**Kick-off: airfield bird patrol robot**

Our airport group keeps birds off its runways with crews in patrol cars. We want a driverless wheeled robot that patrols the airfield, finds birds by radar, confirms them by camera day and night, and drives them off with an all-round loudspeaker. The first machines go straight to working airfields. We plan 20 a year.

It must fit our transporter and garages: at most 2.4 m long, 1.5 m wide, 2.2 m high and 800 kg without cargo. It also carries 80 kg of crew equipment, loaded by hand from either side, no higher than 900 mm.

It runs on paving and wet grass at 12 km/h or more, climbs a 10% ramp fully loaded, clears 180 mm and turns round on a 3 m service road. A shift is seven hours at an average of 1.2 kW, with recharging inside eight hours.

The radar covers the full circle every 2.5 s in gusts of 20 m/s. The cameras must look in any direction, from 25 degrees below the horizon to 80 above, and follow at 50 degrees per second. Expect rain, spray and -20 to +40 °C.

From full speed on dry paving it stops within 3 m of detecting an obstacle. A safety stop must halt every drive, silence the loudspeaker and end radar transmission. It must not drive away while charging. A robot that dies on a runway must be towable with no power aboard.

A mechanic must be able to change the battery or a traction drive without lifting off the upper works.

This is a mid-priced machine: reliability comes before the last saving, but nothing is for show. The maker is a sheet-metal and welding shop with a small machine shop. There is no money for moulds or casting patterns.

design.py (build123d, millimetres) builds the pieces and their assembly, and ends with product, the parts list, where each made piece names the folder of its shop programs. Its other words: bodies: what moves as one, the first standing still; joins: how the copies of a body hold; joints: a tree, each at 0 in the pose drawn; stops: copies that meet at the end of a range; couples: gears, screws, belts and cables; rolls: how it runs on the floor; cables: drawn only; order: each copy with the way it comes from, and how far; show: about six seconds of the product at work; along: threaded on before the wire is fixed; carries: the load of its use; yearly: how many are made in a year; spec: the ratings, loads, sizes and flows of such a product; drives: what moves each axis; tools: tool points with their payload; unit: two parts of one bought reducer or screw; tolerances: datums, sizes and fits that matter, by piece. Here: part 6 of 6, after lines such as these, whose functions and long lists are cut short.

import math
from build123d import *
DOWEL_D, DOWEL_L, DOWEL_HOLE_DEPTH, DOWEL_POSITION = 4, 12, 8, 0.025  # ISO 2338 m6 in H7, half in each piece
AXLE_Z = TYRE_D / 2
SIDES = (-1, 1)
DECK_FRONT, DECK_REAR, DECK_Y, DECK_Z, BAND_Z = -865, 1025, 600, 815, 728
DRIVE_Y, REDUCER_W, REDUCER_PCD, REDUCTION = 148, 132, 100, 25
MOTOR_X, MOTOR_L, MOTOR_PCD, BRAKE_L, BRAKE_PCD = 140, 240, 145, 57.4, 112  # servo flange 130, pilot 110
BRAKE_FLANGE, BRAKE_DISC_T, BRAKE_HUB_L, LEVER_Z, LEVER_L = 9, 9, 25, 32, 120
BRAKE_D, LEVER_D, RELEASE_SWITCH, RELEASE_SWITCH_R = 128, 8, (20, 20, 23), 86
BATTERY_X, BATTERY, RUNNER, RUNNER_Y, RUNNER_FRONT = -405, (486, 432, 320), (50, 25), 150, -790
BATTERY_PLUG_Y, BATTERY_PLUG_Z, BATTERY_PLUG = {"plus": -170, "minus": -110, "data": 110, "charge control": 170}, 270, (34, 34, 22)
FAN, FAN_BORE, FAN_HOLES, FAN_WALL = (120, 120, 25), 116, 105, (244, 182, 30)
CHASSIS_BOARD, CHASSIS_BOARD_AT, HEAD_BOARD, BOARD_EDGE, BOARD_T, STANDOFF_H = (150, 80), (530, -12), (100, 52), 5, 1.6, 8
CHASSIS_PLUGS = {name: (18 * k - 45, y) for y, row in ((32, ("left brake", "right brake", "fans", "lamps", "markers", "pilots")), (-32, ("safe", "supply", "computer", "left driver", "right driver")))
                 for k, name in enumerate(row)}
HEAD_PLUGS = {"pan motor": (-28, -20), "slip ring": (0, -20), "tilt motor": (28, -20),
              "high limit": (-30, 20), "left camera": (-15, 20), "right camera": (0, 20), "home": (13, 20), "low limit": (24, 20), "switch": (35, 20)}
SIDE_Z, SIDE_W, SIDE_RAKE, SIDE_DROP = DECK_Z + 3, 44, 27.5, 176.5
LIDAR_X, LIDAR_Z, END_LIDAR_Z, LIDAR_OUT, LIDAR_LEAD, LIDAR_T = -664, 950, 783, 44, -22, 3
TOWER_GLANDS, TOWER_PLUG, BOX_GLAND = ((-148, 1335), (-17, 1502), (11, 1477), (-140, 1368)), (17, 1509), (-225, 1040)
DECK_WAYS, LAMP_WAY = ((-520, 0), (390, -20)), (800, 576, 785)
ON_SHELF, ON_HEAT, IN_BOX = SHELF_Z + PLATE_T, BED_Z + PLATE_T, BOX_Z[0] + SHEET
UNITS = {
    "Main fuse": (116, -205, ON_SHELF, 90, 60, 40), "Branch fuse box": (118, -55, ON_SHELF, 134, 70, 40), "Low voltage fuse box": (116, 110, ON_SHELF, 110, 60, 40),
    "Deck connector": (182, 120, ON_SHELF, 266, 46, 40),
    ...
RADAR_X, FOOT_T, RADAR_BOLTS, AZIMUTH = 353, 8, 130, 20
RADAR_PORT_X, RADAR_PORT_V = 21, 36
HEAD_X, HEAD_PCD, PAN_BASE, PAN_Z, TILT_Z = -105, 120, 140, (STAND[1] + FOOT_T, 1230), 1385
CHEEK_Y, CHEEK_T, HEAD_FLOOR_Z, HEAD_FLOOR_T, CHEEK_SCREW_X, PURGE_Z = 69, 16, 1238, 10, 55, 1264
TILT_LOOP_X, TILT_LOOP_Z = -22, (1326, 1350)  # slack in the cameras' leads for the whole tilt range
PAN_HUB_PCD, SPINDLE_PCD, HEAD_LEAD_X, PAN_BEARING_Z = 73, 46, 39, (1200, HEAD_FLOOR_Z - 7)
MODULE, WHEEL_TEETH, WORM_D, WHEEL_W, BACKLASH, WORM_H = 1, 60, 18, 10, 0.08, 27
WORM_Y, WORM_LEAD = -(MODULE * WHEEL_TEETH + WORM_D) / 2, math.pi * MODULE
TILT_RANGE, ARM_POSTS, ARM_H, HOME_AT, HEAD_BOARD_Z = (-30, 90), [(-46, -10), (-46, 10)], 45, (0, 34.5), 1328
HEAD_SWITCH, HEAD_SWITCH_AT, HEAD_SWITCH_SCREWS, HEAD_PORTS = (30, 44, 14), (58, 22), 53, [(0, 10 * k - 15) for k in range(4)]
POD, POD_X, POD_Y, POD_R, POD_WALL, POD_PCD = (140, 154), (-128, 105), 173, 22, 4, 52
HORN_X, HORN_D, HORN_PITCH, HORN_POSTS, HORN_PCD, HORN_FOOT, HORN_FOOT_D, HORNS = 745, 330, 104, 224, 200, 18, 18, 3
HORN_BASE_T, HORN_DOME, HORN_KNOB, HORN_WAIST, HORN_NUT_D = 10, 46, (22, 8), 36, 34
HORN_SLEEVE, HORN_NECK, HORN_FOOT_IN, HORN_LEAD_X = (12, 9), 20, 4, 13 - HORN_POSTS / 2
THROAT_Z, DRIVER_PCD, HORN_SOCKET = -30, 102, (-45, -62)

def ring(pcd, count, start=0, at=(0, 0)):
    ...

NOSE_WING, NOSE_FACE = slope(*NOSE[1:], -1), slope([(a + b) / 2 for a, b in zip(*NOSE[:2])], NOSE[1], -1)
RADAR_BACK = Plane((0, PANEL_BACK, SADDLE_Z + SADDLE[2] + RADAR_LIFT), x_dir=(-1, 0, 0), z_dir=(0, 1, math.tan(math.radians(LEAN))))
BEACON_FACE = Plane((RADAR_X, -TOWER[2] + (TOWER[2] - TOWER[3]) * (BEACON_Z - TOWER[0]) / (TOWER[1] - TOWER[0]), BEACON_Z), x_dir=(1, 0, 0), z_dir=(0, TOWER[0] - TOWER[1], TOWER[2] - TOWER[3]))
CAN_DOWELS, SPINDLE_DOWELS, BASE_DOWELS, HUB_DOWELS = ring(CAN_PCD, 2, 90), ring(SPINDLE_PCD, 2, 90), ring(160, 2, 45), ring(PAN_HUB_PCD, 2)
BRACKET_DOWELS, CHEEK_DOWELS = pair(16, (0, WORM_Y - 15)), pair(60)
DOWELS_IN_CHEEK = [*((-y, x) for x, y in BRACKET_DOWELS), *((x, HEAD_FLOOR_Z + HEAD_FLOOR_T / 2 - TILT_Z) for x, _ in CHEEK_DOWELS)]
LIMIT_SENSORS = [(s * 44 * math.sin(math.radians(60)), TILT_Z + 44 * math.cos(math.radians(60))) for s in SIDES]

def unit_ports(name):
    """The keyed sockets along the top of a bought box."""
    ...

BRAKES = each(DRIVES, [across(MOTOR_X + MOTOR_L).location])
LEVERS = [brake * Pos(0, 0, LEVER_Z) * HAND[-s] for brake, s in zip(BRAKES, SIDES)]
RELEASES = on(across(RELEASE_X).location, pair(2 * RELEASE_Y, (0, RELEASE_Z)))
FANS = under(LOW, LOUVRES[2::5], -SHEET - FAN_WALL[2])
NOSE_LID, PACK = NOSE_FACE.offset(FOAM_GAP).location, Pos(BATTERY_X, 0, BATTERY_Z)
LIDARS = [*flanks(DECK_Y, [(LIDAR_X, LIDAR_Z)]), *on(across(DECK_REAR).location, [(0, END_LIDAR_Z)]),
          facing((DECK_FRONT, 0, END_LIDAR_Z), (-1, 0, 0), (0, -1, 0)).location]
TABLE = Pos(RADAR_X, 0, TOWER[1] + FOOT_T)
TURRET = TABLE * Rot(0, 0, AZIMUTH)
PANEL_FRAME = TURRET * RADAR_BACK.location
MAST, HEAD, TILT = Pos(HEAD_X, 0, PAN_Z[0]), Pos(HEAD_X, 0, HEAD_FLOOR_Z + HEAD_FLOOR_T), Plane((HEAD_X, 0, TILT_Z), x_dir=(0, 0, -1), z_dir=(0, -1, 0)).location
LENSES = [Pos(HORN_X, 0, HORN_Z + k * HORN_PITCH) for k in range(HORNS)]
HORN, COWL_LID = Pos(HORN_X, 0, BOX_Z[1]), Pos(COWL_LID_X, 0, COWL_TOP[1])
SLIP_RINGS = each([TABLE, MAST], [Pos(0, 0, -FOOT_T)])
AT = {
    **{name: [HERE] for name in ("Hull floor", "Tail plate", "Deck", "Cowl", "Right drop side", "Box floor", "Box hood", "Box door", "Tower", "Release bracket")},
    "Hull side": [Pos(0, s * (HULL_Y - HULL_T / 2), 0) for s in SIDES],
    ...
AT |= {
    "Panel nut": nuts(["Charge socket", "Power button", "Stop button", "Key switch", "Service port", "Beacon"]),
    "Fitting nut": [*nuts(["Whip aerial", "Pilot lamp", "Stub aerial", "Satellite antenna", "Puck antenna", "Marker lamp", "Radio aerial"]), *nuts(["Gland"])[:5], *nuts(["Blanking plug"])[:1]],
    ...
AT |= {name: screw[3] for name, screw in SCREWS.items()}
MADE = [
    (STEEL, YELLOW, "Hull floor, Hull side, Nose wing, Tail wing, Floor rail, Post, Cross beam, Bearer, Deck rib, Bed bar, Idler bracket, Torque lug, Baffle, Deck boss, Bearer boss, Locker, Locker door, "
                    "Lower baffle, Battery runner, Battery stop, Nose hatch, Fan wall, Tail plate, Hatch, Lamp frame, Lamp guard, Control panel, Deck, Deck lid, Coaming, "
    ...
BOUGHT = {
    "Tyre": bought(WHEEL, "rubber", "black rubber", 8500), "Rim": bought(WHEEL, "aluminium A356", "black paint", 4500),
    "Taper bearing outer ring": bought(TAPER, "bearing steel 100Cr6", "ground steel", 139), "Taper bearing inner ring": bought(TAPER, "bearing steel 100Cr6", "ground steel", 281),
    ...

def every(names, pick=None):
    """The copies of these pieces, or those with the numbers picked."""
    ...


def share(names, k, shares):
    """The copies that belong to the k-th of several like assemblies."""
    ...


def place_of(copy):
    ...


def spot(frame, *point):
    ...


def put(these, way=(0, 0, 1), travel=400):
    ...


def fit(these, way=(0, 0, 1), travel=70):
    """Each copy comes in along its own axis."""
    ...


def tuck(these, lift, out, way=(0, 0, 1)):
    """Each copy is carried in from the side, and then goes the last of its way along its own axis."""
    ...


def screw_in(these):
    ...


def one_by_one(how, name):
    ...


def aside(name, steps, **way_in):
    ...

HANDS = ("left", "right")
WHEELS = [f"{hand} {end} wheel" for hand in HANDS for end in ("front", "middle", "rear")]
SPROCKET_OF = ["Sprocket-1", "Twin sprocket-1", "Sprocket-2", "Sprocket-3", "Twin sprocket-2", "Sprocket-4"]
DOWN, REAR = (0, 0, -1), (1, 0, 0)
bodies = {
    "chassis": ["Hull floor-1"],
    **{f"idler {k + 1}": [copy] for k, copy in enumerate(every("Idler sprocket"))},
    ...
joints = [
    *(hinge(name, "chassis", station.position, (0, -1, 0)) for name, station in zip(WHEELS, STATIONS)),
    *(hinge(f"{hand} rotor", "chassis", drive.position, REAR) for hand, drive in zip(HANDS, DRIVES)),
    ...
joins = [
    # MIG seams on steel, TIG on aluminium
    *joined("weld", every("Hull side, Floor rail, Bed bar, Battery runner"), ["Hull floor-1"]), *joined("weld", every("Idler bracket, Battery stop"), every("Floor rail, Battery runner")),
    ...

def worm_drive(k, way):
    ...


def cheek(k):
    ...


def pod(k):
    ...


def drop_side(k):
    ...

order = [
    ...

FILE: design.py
    *aside("hood", [
        *put(["Box hood-1"]), *put(every("Roof channel, Box front, Box sill"), DOWN), *put(["Box door-1"], REAR), *put(every("Door hinge pin, Door hinge socket"), (0, 1, 0)),
        {"put": ["Door seal-1"], "from": REAR, "travel": 60, "aside": {copy: (0, 0, 400) for copy in every("Box door, Door hinge socket")}},  # with the door lifted off
        *fit(["Cam lock-5", "Grommet-4", "Marker lamp-3", "Radio aerial-1", "Gland-5"]),
        *fit(["Lock nut-5", "Fitting nut-13", "Fitting nut-14", "Fitting nut-19"]), *fit(["Door tongue-1"], DOWN),
        *aside("loudspeaker", [
            *put(["Horn base-1"]), *screw_in(every("Tie rod")), *put(every("Horn foot, Horn socket")), *put(every("Horn sleeve")), *put(every("Horn spring")),
            *(step for k in range(HORNS) for step in [*put(share("Horn bowl", k, HORNS)), *put(share("Horn driver", k, HORNS)), *screw_in(share("Driver screw", k, HORNS)), *put(share("Horn crown", k, HORNS))]),
            *put(every("Horn nut"))]), *screw_in(every("Horn bolt")),
        *aside("tower", [
            *put(["Tower-1"]), *fit(every("Clinch nut M6")[21:]), *fit(every("Tower front, Tower back")), *put(every("Tower foot"), DOWN), *fit(["Beacon-1", "Blanking plug-1", *every("Gland")[:4]]),
            *fit(["Panel nut-8", "Fitting nut-20", *every("Fitting nut")[14:18]], travel=15),
            *aside("radar", [
                *put(["Radar motor housing-1"]), *put(["Radar stator-1"]),
                *aside("radar gear", [*put(every("Radar gear case, Radar gear output, Radar gear input")), *put(["Rotor sleeve-1"], DOWN), *screw_in(every("Rotor screw")), *put(["Radar rotor-1"], DOWN)]),
                *screw_in(every("Gear screw")), *put(["Encoder ring-1"], DOWN),
                *aside("radar foot", [*put(["Radar foot-1"]), *put(share("Foot dowel", 0, 3)), *put(["Encoder reader-1"]), *screw_in(every("Reader screw"))], way=DOWN), *screw_in(share("Foot screw", 0, 2)),
                *put(["Radar pedestal-1"]), *put(["Shaft seal-13"]), *put(["Radar neck-1"]), *put(["Radar saddle-1"]), *screw_in(every("Neck screw")), *put(["Wire tube-1"]),
                *put(["Slip ring coupling-1"], DOWN), *put(share("Slip ring, Slip ring rotor", 0, 2), DOWN), *screw_in(share("Slip ring screw", 0, 2)),
                *put(["Saddle lid-1"]), *put(["Radar bracket-1"]), *screw_in(every("Saddle screw")[:4]),
                *aside("radar panel", [*put(["Radar case-1"]), *fit(["Radar array-1"]), *screw_in(every("Array screw")), *fit(["Radome gasket-1"]), *fit(["Radome-1"]),
                                       *fit(every("Radome screw, Vent plug"))], way=RADAR_BACK.z_dir),
                *screw_in(every("Saddle screw")[4:]), *fit([*every("Gland")[5:11], "Blanking plug-2"])]), *screw_in(share("Foot bolt", 0, 2)), *one_by_one(screw_in, "Radar foot screw")]),
        *screw_in(share("Trestle bolt", 0, 2))]), *screw_in(every("Hood screw")),
    # Camera head on its stand
    *aside("stand", [
        *put(["Stand plate-1"]), *fit(every("Stand leg"), (0, 1, 0)), *put(["Stand plate-2"], REAR), *put(["Stand top-1"]), *fit(every("Clinch nut M5")[24:28]),
        *aside("head", [
            *put(["Pan foot-1"]), *put(every("Foot dowel")[2:]), *put(["Pan spindle-1"]), *screw_in(share("Foot screw", 1, 2)), *put(["Pan base-1"]), *put(["Shaft seal-14"]), *fit(["Gland-12"]),
            *aside("pan hub", [*put(["Pan hub-1"]), *put(share("Head bearing outer ring, Head bearing inner ring", 0, 4)), *put(every("Inner pan spacer, Outer pan spacer")),
                               *put(share("Head bearing outer ring, Head bearing inner ring", 1, 4)), *put(["Head floor-1"]), *fit(every("Head dowel")), *screw_in(every("Pan hub screw")), *fit(every("Floor seal"))]),
            *put(["Wheel spacer-1"]), *put(["Worm wheel-1"]), *screw_in(["Home screw-1"]), *tuck(["Sensor-1"], 8, (0, 100, 0)),
            *worm_drive(0, (0, -1, 0)), *fit(share("Bracket dowel", 0, 2)), *screw_in(share("Bracket screw", 0, 2)), *put(["Head switch-1"]), *screw_in(every("Head switch screw")),
            *put(every("Arm standoff")), *put(["Tube arm-1"]), *screw_in(every("Arm screw")), *put(["Wire tube-2"]),
            *put(["Slip ring coupling-2"], DOWN), *put(share("Slip ring, Slip ring rotor", 1, 2), DOWN), *screw_in(share("Slip ring screw", 1, 2)),
            *aside("right cheek", [*cheek(1), *put(["Tilt shaft-1"], (0, -1, 0)), *put(["Worm wheel-2"], (0, -1, 0)), *screw_in(["Wheel set screw-1"]), *fit(["Lead bush-1"]), *worm_drive(1, (-1, 0, 0)),
                                   *fit(share("Bracket dowel", 1, 2)), *screw_in(share("Bracket screw", 1, 2)), *put(["Stop collar-1"], (0, -1, 0)), *screw_in(["Stop screw-1"])], way=(0, 1, 0)),
            *aside("left cheek", [*cheek(0), *fit([*every("Stop pin"), *every("Sensor")[1:], *share("Board standoff", 1, 2)]), *fit(["Head board-1"]), *screw_in(share("Board screw", 1, 2))], way=(0, -1, 0)),
            *fit(every("Tilt seal"), DOWN), *fit(["Head cover-1"], REAR, 150), *put(["Ridge seal-1"], REAR, 150), *fit(["Head cover-2"], REAR, 150), *screw_in(every("Cheek screw, Head cover screw, Purge screw"))]),
        *screw_in(share("Foot bolt", 1, 2)), *one_by_one(screw_in, "Pan foot screw")]), *screw_in(share("Trestle bolt", 1, 2)), *pod(0), *pod(1), *screw_in(every("Pod set screw")),
    # Battery and nose
    *fit(every("Skid spacer")[6:]), *put(["Battery-1"], (-1, 0, 0), 900), *screw_in(every("Battery bolt")),
    *aside("nose", [*put(["Nose hatch-1"]), *fit(["Nose gasket-1"], DOWN), *fit(["Lead grommet-9"]), *fit(["Bumper-1"]), *screw_in(every("Bumper screw"))], way=NOSE_FACE.z_dir), *screw_in(every("Nose screw")),
    # Drop sides and wheels
    *put(every("Lane board")), *screw_in(every("Lane screw")),
    *drop_side(0), *drop_side(1), *fit(share("Hinge rivet", 0, 2)), *fit(every("Tyre, Rim"), travel=250), *fit(every("Wheel bolt"), travel=44),
]


def lead(d, points, body="chassis", colour="black"):
    """A cable along straight runs, bent round each corner. A body's name among the points hands it on to that body."""
    stops = []
    for point in points:
        if isinstance(point, str):
            body = point
        else:
            stops.append((body, Vector(point)))
    runs = [b[1] - a[1] for a, b in zip(stops, stops[1:])]
    room = [run.length * (0.98 if k in (0, len(runs) - 1) else 0.49) for k, run in enumerate(runs)]
    through = [(*stops[0], runs[0].normalized())]
    for k, (body, corner) in enumerate(stops[1:-1]):
        back = min(6 * d * math.tan(math.radians(runs[k].get_angle(runs[k + 1])) / 2), room[k], room[k + 1])
        through += [(body, corner + s * back * run.normalized(), run.normalized()) for s, run in zip(SIDES, runs[k:])]
    return {"d": d, "finish": f"{colour} rubber", "through": [*through, (*stops[-1], runs[-1].normalized())]}


def loop(d, body, *stops):
    """A cable that hangs free through (point, direction) stops."""
    return {"d": d, "finish": "black rubber", "through": [(body, point, Vector(way).normalized()) for point, way in stops]}


def gland(k, z=20, out=1):
    frame = AT["Gland"][k - 1]
    return spot(frame, 0, 0, z), spot(frame, 0, 0, out) - frame.position


def port(name, k, side=1):
    return [tuple(spot(AT[name][-1 if side > 0 else 0], *unit_ports(name)[k], UNITS[name][5] + 10))]


def battery_plug(name):
    return [spot(PACK, -BATTERY[0] / 2 - BATTERY_PLUG[2] - out, BATTERY_PLUG_Y[name], BATTERY_PLUG_Z) for out in (0, 60)]


def charge_pin(u, v):
    """From a contact of the charge socket into the hull; the lower ones pass under the upper."""
    return [spot(AT["Charge socket"][0], u, v, z) for z in (-12, -110 + 4 * v)]


def terminal(name):
    """From a plug of the chassis board out from under its cover."""
    x, y = CHASSIS_PLUGS[name]
    return [spot(AT["Chassis board"][0], x, y + math.copysign(out, y), BOARD_T + z) for out, z in ((0, 1), (0, 26), (40, 26))]


def head_plug(name, out=25):
    return [spot(AT["Head board"][0], *HEAD_PLUGS[name], BOARD_T + z) for z in (1, out)]


def head_port(k, z):
    """A socket of the head switch, and a point at this height above it."""
    socket = spot(AT["Head switch"][0], *HEAD_PORTS[k], HEAD_SWITCH[2] + 4)
    return [socket, (socket.X, socket.Y, z)]


def behind(copy, depth=70):
    return [spot(place_of(copy), 0, 0, z) for z in (-12, -depth)]


def deck_way(k, seat, z):
    """One of the nine seats round a grommet in the deck."""
    return (*ring(27, 9, 0, DECK_WAYS[k])[seat], z)


def roof_way(seat, z):
    return (*ring(24, 6, 0, (RADAR_X, 0))[seat], z)


def loom(low, step, runs):
    """Each run (diameter, one end, other end, colour) rises from both its ends to a level of its own."""
    lift = lambda end, k: (*tuple(end[-1])[:2], low + k * step)
    return [lead(d, [*a, lift(a, k), lift(b, k), *b[::-1]], "chassis", *colour) for k, (d, a, b, *colour) in enumerate(runs)]


def from_cowl(end, seat):
    return [*end, deck_way(0, seat, tuple(end[-1])[2])]


def from_box(name, k, seat):
    (x, y, _), z = port(name, k)[0], IN_BOX + 130 + 9 * seat
    return [*port(name, k), (x, y, z), deck_way(1, seat, z)]


def from_tower(end, seat):
    return [*end, roof_way(seat, tuple(end[-1])[2])]


def in_head(x, y, z):
    return HEAD_X + x, y, z


# Leads of 3 mm and more, but for those of the traction circuit, have several cores. They are tied to the beams and clamped in the glands; ties and inserts are left out
# Rails
#   51.2 V, 300 A (500 A for seconds): battery, main fuse, main contactor, bus bar, motor drivers; 50 and 35 mm2. The power button goes to the battery's BMS.
#   51.2 V, 63 A, 16 mm2: main fuse block to branch fuse box.
#   58 V, 40 A, fused at 50 A, 16 mm2: charge socket, charge contactor, main fuse block. The BMS closes that contactor only while a plug bridges the socket's pilot contacts.
#     While the cells are below 5 degrees, the BMS runs only the pack's own heating, 500 W, from the charger.
#   51.2 V, 3 x 20 A, 2.5 mm2: branch fuse box, then the two converters and, through the payload contactor, the radar driver (8 A) with the amplifier (7 A). The fourth branch is spare.
#   24 V, 25 A, through the low voltage fuse box: chassis board (7.5 A), safety relay (3 A), and the payload hub's two feeds, each with its own 5 A fused outputs.
#     The steady feed (15 A) is for the head board, the roadside radio and the lamps on box and tower; the switched one (10 A, 1.5 mm2, through the payload contactor) for the radar module and the steppers.
#   12 V, 20 A, through the low voltage fuse box: computer (7.5 A), network switch with the four lidars (5 A), router (2 A), inertial receiver (2 A).
# Drives and sensors
#   Drive motors: motor drivers, three phases of 25 mm2, 100 A, 250 A peak; encoders and winding thermistors go to the same drivers; CAN from the chassis board.
#   Brakes (1.25 A each, run down against 53 V in under 0.05 s), fans, head, tail, marker, corner and pilot lamps: outputs of the chassis board.
#   Stop button, bumper, key switch, radio stop, both brakes' release switches, the charge socket's second pilot pair and the computer's pulsed "way clear" line: safety relay.
#     The computer gives that line only while the four lidars find the robot's whole width free for 3 m in the way it drives.
#     The relay feeds the coils of main and payload contactor, the safe-torque-off inputs of the three servo drivers and the board's
#     brake supply, so a stop cuts all five drives, the loudspeaker and the radar's beam, and lets the brakes close; cameras and computers stay on.
#   Radar motor (5.5 A, 15 A peak) and ring encoder: radar driver. Radar module: the payload hub's switched 24 V and Ethernet, through the slip ring. Radio aerial: roadside radio.
#   Pan and tilt steppers (2 A, on 3 A drivers that the board's planes cool), home and limit sensors: head board. It has 24 V, CAN and the steppers' own switched 24 V through the slip ring;
#     the hub only fuses that rail and passes it on. The cameras have their supply from the head board, and share the slip ring's Ethernet through the head switch.
MOTOR_BOX = (MOTOR_X + MOTOR_L - 20, AXLE_Z + 85)
# Leads from cowl and box that part at the deck connector: diameter, upper end, lower end, colour. The other three plug into the fuse boxes beside it
DECK_LEADS = [
    (4, from_box("Payload contactor", 2, 7), port("Safety relay", 8), "yellow"), (4, from_box("Radar driver", 4, 1), port("Safety relay", 9), "yellow"),
    *((3, from_cowl(behind(f"Marker lamp-{k + 1}"), 6 - 3 * k), terminal("markers")) for k in (0, 1)),
    *((5, from_cowl([spot(LIDARS[k], 0, LIDAR_LEAD, z) for z in (LIDAR_OUT - 32.5, -80)], 5 - k), port("Network switch", 3 + k)) for k in (0, 1)),
    (5, from_box("Payload hub", 1, 2), port("Network switch", 6), "blue"),
    *((4, from_cowl(behind(f"Satellite antenna-{k + 1}"), 7 - 5 * k), port("Inertial receiver", 2 + k)) for k in (0, 1)),
    *((3, from_cowl(behind(f"Stub aerial-{k + 1}", 110), 8 - 7 * k), port("Router", 3 + k)) for k in (0, 1)), (4, from_cowl(behind("Puck antenna-1", 55), 0), port("Router", 5)),
]
cables = [
    *loom(660, 9, [
        (14, battery_plug("plus"), port("Main fuse", 0), "red"), (14, port("Main fuse", 2), port("Main contactor", 0), "red"), (14, port("Main contactor", 2), port("Bus bar", 1), "red"),
        (14, battery_plug("minus"), port("Bus bar", 2)),
        (9, charge_pin(-5, 0), port("Charge contactor", 2), "red"), (9, port("Charge contactor", 0), port("Main fuse", 1), "red"), (9, charge_pin(5, 0), port("Bus bar", 7)),
        *((12, port("Bus bar", 3 + 2 * k + n), port("Motor driver", 5 + n, s), colour) for k, s in enumerate(SIDES) for n, colour in enumerate(("red", "black")))]),
    *(lead(10, [port("Motor driver", n, s)[0], (*port("Motor driver", n, s)[0][:2], MOTOR_BOX[1]), (MOTOR_BOX[0] + 120, s * (DRIVE_Y + 15 * n - 15), MOTOR_BOX[1]),
                (MOTOR_BOX[0], s * (DRIVE_Y + 15 * n - 15), MOTOR_BOX[1])], colour="orange") for s in SIDES for n in range(3)),
    *loom(350, 0, [(6, [spot(frame, 0, 0, BRAKE_L + 30), spot(frame, 0, 0, BRAKE_L + 60), spot(frame, -s * 110, 0, BRAKE_L + 110)], port("Motor driver", 3, s)) for frame, s in zip(BRAKES, SIDES)]),
    *loom(630, 1.3, [
        (9, port("Main fuse", 3), port("Branch fuse box", 0), "red"), (9, port("Bus bar", 0), port("Branch fuse box", 1)),
        (8, port("Branch fuse box", 2), port("Converter 24 V", 0)), (8, port("Branch fuse box", 3), port("Converter 12 V", 0)),
        (9, port("Converter 24 V", 1), port("Low voltage fuse box", 0)), (8, port("Converter 12 V", 1), port("Low voltage fuse box", 5)),
        (6, port("Low voltage fuse box", 1), terminal("supply")), (5, port("Low voltage fuse box", 2), port("Safety relay", 0)),
        (5, port("Safety relay", 1), port("Main contactor", 1)), (5, port("Safety relay", 2), terminal("safe")), *((4, port("Safety relay", 6 + k), port("Motor driver", 4, s), "yellow") for k, s in enumerate(SIDES)),
        (4, [spot(AT["Bumper"][0], 0, 0, z) for z in (4, -60)], port("Safety relay", 10), "yellow"),
        *((4, [spot(frame, RELEASE_SWITCH_R, -s * y, z) for y, z in ((RELEASE_SWITCH[1] / 2, -20), (120, -20), (120, 240))], port("Safety relay", 11 + k), "yellow")
          for k, (s, frame) in enumerate(zip(SIDES, LEVERS))),
        (4, port("Computer", 6), port("Safety relay", 13), "yellow"), (4, charge_pin(0, 8), port("Safety relay", 14), "yellow"),
        (4, charge_pin(0, -8), battery_plug("charge control")), (4, port("Charge contactor", 1), battery_plug("charge control")),
        *((5, port("Low voltage fuse box", k + 6), port(name, 0)) for k, name in enumerate(("Computer", "Network switch", "Router", "Inertial receiver"))),
        *((5, port("Computer", k + 1), end, "blue") for k, end in enumerate((port("Network switch", 1), port("Router", 1), port("Inertial receiver", 1), terminal("computer"), battery_plug("data")))),
        *((5, port("Motor driver", 8, s), terminal(f"{hand} driver"), "blue") for hand, s in zip(HANDS, SIDES)),
        *((4, [spot(frame, 0, BRAKE_D / 2, 48), spot(frame, 0, 110, 48), spot(frame, -s * 95, 110, 48), spot(frame, -s * 95, 110, 285)], terminal(f"{hand} brake")) for hand, s, frame in zip(HANDS, SIDES, BRAKES)),
        *((3, [spot(frame, 0, -FAN[1] / 2, 12)], terminal("fans")) for frame in FANS), *((4, [spot(frame, 0, 0, z) for z in (0, -60)], terminal("lamps")) for frame in AT["Tail lamp"]),
        (4, behind("Power button-1"), battery_plug("data"))]),
    *loom(710, 1.5, [
        (5, behind("Stop button-1"), port("Safety relay", 3)), (5, behind("Key switch-1"), port("Safety relay", 4)), *((5, behind(copy), port("Computer", 7 + k), "blue") for k, copy in enumerate(every("Service port"))),
        (3, behind("Whip aerial-1"), port("Safety relay", 5)), (3, behind("Whip aerial-2"), port("Router", 2)), *((3, behind(copy, 40), terminal("pilots")) for copy in every("Pilot lamp")),
        *((5, [spot(frame, 0, LIDAR_LEAD, z) for z in (LIDAR_OUT - 32.5, -200)], port("Network switch", k)) for frame, k in zip(LIDARS[2:], (2, 7))),
        *((4, [spot(frame, 0, 0, z) for z in (0, -60)], terminal("lamps")) for frame in AT["Headlamp"]),
        *((d, upper, port("Deck connector", len(DECK_LEADS) + k), *colour) for k, (d, upper, _, *colour) in enumerate(DECK_LEADS)),
        (8, from_box("Payload contactor", 0, 5), port("Branch fuse box", 5)),
        (6, from_box("Payload contactor", 1, 6), port("Low voltage fuse box", 4)), (7, from_box("Payload hub", 0, 3), port("Low voltage fuse box", 3))]),
    *loom(615, 1, [(d, port("Deck connector", k), lower, *colour) for k, (d, _, lower, *colour) in enumerate(DECK_LEADS)]),
    *(lead(3, [*behind(f"Corner lamp-{k + 1}", 50), *((LAMP_WAY[0] + x, s * LAMP_WAY[1], DECK_Z + z) for x, z in ((100, 25), (70, 120), (0, 120))),  # slack, inside the side
               "chassis", (LAMP_WAY[0], s * LAMP_WAY[1], LAMP_WAY[2]),
               (LAMP_WAY[0], s * 250, LAMP_WAY[2]), (780, s * 200, 700), (*tuple(terminal("markers")[-1])[:2], 700), *terminal("markers")[::-1]], f"{HANDS[k]} drop side") for k, s in enumerate(SIDES)),
    *(lead(1.5, [spot(LEVERS[k], LEVER_L, 0, 4), f"{hand} release handle", spot(RELEASES[k], 0, 0, -32)], f"{hand} brake lever") | {"finish": "stainless steel"} for k, hand in enumerate(HANDS)),  # pull wires
    # Box, tower, radar and loudspeaker
    *loom(960, 8, [(8, port("Payload contactor", 3), port("Radar driver", 0)), (6, port("Payload contactor", 4), port("Payload hub", 8)), (5, port("Payload hub", 9), port("Roadside radio", 0), "blue"),
                   (5, behind("Radio aerial-1")[:1], port("Roadside radio", 3)), (8, port("Payload contactor", 3), port("Amplifier", 0))]),
    *loom(1040, 12, [
        (5, port("Payload hub", 2), port("Amplifier", 1), "blue"), (5, port("Payload hub", 3), port("Radar driver", 1), "blue"),
        (10, from_tower([gland(1)[0], gland(1, -30)[0]], 5), port("Amplifier", 2)), (4, from_tower([gland(4)[0], gland(4, -30)[0]], 4), port("Payload hub", 4)),
        (5, from_tower([gland(2)[0], gland(2, -25)[0], (RADAR_X + 55, -12, 1440)], 0), port("Radar driver", 2)), (5, from_tower([gland(3)[0], gland(3, -30)[0]], 1), port("Radar driver", 3)),
        (7, [spot(SLIP_RINGS[0], 0, 0, -36), spot(SLIP_RINGS[0], 0, 0, -70), roof_way(3, 1350)], port("Payload hub", 5)), (3, behind("Marker lamp-3"), port("Payload hub", 6))]),
    lead(6, [gland(5)[0], gland(5, -50)[0], (*port("Payload hub", 7)[0][:2], BOX_GLAND[1]), *port("Payload hub", 7)]),
    loop(6, "chassis", gland(12, -8), gland(12), ((145, -90, 1218), (1, -0.8, 0.5)), ((175, -150, 1252), (-0.2, -1, 0)),  # it rises only outside the pods' sweep
         ((150, -205, 1160), (0, -0.2, -1)), gland(5, out=-1)),
    loop(10, "chassis", gland(1), ((565, -150, 1268), (0.75, 0, -0.7)), (spot(HORN, HORN_SOCKET[0] - 9, HORN_SOCKET[1] - 12, HORN_BASE_T + 11), (0.6, 0.8, 0))),
    loop(4, "chassis", (spot(BEACON_FACE.location, 49, 0, 12), REAR), ((500, -176, 1372), (1, 0.1, -0.1)), gland(4, out=-1)),
    loop(5, "chassis", gland(6, -8), gland(6), ((520, -20, 1528), DOWN), gland(2, out=-1)), loop(5, "chassis", gland(7, -8), gland(7), ((560, 18, 1505), DOWN), gland(3, out=-1)),
    *(loop(7, "radar", gland(8 + k), (spot(TURRET, s * 26, -190, 132), spot(TURRET, 0, -1, -0.4) - TURRET.position), (spot(TURRET, s * 28, -235, 165), (0, 0, 1)), gland(10 + k, out=-1), gland(10 + k, -12, -1),
           (spot(PANEL_FRAME, -s * RADAR_PORT_X, RADAR_PORT_V + 24, 32), spot(PANEL_FRAME, 0, 1, 0) - PANEL_FRAME.position)) for k, s in enumerate(SIDES)),
    *(lead(1.5, [spot(TABLE, *point) for point in ((77, y - 22, 16), (64 + y, y - 22, 16), (50 + y, y, 18), (26, y, 19.6))], colour="orange") for y in (-2, 0, 2)),
    lead(3, [spot(TABLE, *point) for point in ((77, 22, 16), (66, 22, 16), (50, 0, 9), (27.6, 0, 9))]),
    *(lead(3, [spot(TURRET, *point) for point in ((s * 2, 2, 12.2), (s * 2, 2, 152), (s * 8, -25, 152), (s * RADAR_PORT_X, -55, 142), (s * RADAR_PORT_X, -95, 142))], "radar") for s in SIDES),
    *(lead(1.4, [spot(HORN, HORN_SOCKET[0] - 11 + 2 * s, HORN_SOCKET[1] + 11 + 2 * s, HORN_BASE_T + 6), spot(HORN, x, y, HORN_BASE_T + 6), spot(lens, x, y, 0), spot(lens, -45, 6 * s, 0)], colour=colour)
      for s, colour in zip(SIDES, ("black", "red")) for lens, (x, y) in zip(LENSES, ring(3, HORNS, 30 * s, (HORN_LEAD_X, 0)))),
    # Camera head
    lead(6, [gland(12, -8)[0], *(spot(MAST, x, 0, z) for x, z in ((HEAD_LEAD_X, 30), (HEAD_LEAD_X, -75), (0, -75))), spot(SLIP_RINGS[1], 0, 0, -36)]),
    lead(4, [spot(SLIP_RINGS[1], 0, -1.6, 20.2), in_head(0, -1.6, 1322), *head_plug("slip ring")[::-1]], "pan"),
    lead(3, [spot(SLIP_RINGS[1], 0, 2.2, 20.2), in_head(0, 2.2, 1316), *head_port(1, 1316)[::-1]], "pan", "blue"), lead(2, [*head_port(0, 1335), *head_plug("switch")[::-1]], "pan"),
    lead(3, [in_head(72, WORM_Y + 12, 1296.1), in_head(72, WORM_Y + 12, 1322), *head_plug("pan motor", 40)[::-1]], "pan"),
    lead(3, [in_head(WORM_Y, 20.9, 1312), in_head(WORM_Y, 0, 1312), *head_plug("tilt motor")[::-1]], "pan"),
    lead(2, [in_head(HOME_AT[0], HOME_AT[1] + 6, 1254), in_head(HOME_AT[0], 55, 1254), in_head(HOME_AT[0] + 10, 55, 1335), *head_plug("home")[::-1]], "pan"),
    *(lead(2, [in_head(x, 12 - CHEEK_Y, z), in_head(x, 35 - CHEEK_Y, z), *head_plug(name)[::-1]], "pan") for name, (x, z) in zip(("low limit", "high limit"), LIMIT_SENSORS)),
    *(lead(3, [*start, "tilt", in_head(x, s * 2, TILT_LOOP_Z[1]), in_head(x, s * 2, TILT_Z + 3), in_head(x, s * (POD_Y - 31), TILT_Z)], "pan", colour) for k, s in enumerate(SIDES)
      for x, start, colour in ((-1.6, [*head_plug(f"{HANDS[k]} camera"), *(in_head(26 + s * 2, y, 1345) for y in (-25, s * 2))], "black"),
                               (1.6, [*head_port(2 + k, TILT_LOOP_Z[0]), *(in_head(TILT_LOOP_X, s * 2, z) for z in TILT_LOOP_Z)], "blue"))),
]

# A pair of dowels has no room in its holes, so these are reamed on the mill and held to their places: a point on the axis of each
DOWEL_HOLES = {name: [(*at, z) for at in spots] for name, spots, z in (
    ("Radar foot", CAN_DOWELS, -FOOT_T / 2), ("Radar motor housing", CAN_DOWELS, DOWEL_L / 4), ("Pan foot", SPINDLE_DOWELS + BASE_DOWELS, -FOOT_T / 2), ("Pan base", BASE_DOWELS, DOWEL_L / 4),
    ("Pan spindle", SPINDLE_DOWELS, DOWEL_L / 4), ("Pan hub", HUB_DOWELS, -DOWEL_L / 4), ("Head floor", HUB_DOWELS + BRACKET_DOWELS, HEAD_FLOOR_T / 2),
    ("Head cheek", DOWELS_IN_CHEEK, DOWEL_L / 4), ("Worm bracket", BRACKET_DOWELS, DOWEL_L / 4 - WORM_H))}
DOWEL_HOLES["Head floor"] += [(x, s * (CHEEK_Y - DOWEL_L / 4), HEAD_FLOOR_T / 2) for s in SIDES for x, _ in CHEEK_DOWELS]

product = {
    "name": "Six-wheeled airfield patrol robot",
    "yearly": 20,
    "pieces": {name: {"folder": name.lower().replace(" ", "_"), "material": material, "finish": finish} for material, finish, names in MADE for name in names.split(", ")} | BOUGHT,
    "bodies": bodies,
    "joins": joins,
    "joints": joints,
    "stops": [{"joint": f"{hand} drop side", "at": SIDE_DROP, "between": [f"Latch bolt-{k + 1}", "Deck-1"]} for k, hand in enumerate(HANDS)],
    "couples": [
        *({"follows": WHEELS[k], "drive": WHEELS[k // 3 * 3 + 1], "between": [SPROCKET_OF[k], SPROCKET_OF[k // 3 * 3 + 1]], "belt": f"Chain-{n + 1}"} for n, k in enumerate((0, 2, 3, 5))),
        *({"follows": f"idler {n + 1}", "drive": WHEELS[k], "between": [f"Idler sprocket-{n + 1}", SPROCKET_OF[k]], "belt": f"Chain-{n + 1}", "crossed": True} for n, k in enumerate((1, 1, 4, 4))),
        *({"follows": f"{hand} brake lever", "drive": f"{hand} release handle", "ratio": math.degrees(1 / LEVER_L), "cable": True} for k, hand in enumerate(HANDS)),
        *({"follows": f"{hand} rotor", "drive": f"{hand} middle wheel", "ratio": REDUCTION, "between": share("Reducer input, Reducer output", k, 2), "unit": True} for k, hand in enumerate(HANDS)),
        {"follows": "radar rotor", "drive": "radar", "ratio": -100, "between": ["Radar gear input-1", "Radar gear output-1"], "unit": True},
        {"follows": "pan worm", "drive": "pan", "ratio": WHEEL_TEETH, "between": ["Worm-1", "Worm wheel-1"]},
        {"follows": "tilt worm", "drive": "tilt", "ratio": WHEEL_TEETH, "between": ["Worm-2", "Worm wheel-2"]},
    ],
    "drives": [
        *({"joint": f"{hand} middle wheel", "by": share("Drive motor, Drive motor shaft", k, 2), "rated": 285, "peak": 715, "speed": 720, "brake": True} for k, hand in enumerate(HANDS)),
        {"joint": "radar", "by": ["Radar stator-1", "Radar rotor-1"], "rated": 20, "peak": 54, "speed": 180},
        *({"joint": name, "by": share("Stepper, Stepper shaft", k, 2), "rated": 6, "peak": 11, "speed": 60} for k, name in enumerate(("pan", "tilt"))),
    ],
    "rolls": {"along": [-1, 0, 0], "wheels": [[name, f"Tyre-{k + 1}"] for k, name in enumerate(WHEELS)]},
    "tools": [{"on": "Deck-1", "at": [25, 0, DECK_Z], "payload_kg": 80}],
    "carries": [{"on": ["Deck-1"], "newtons": 800}],
    "tolerances": {name: {"features": [{"at": at, "d": DOWEL_D, "size": "H7", "position": DOWEL_POSITION} for at in spots]} for name, spots in DOWEL_HOLES.items()},
    "cables": cables,
    "order": order,
    "show": [{"move": {"roll": 1500, "radar": 360}, "seconds": 2.5}, {"move": {"pan": 70, "tilt": 60, "radar": 600}, "seconds": 1.5}, {"light": True, "seconds": 0.5},
             {"move": {"pan": -30, "tilt": 10, "radar": 900, "roll": 2400}, "seconds": 2}],
    "spec": {"grams": 600000, "volts": 51.2, "watts": 1200, "run_hours": 7},
}
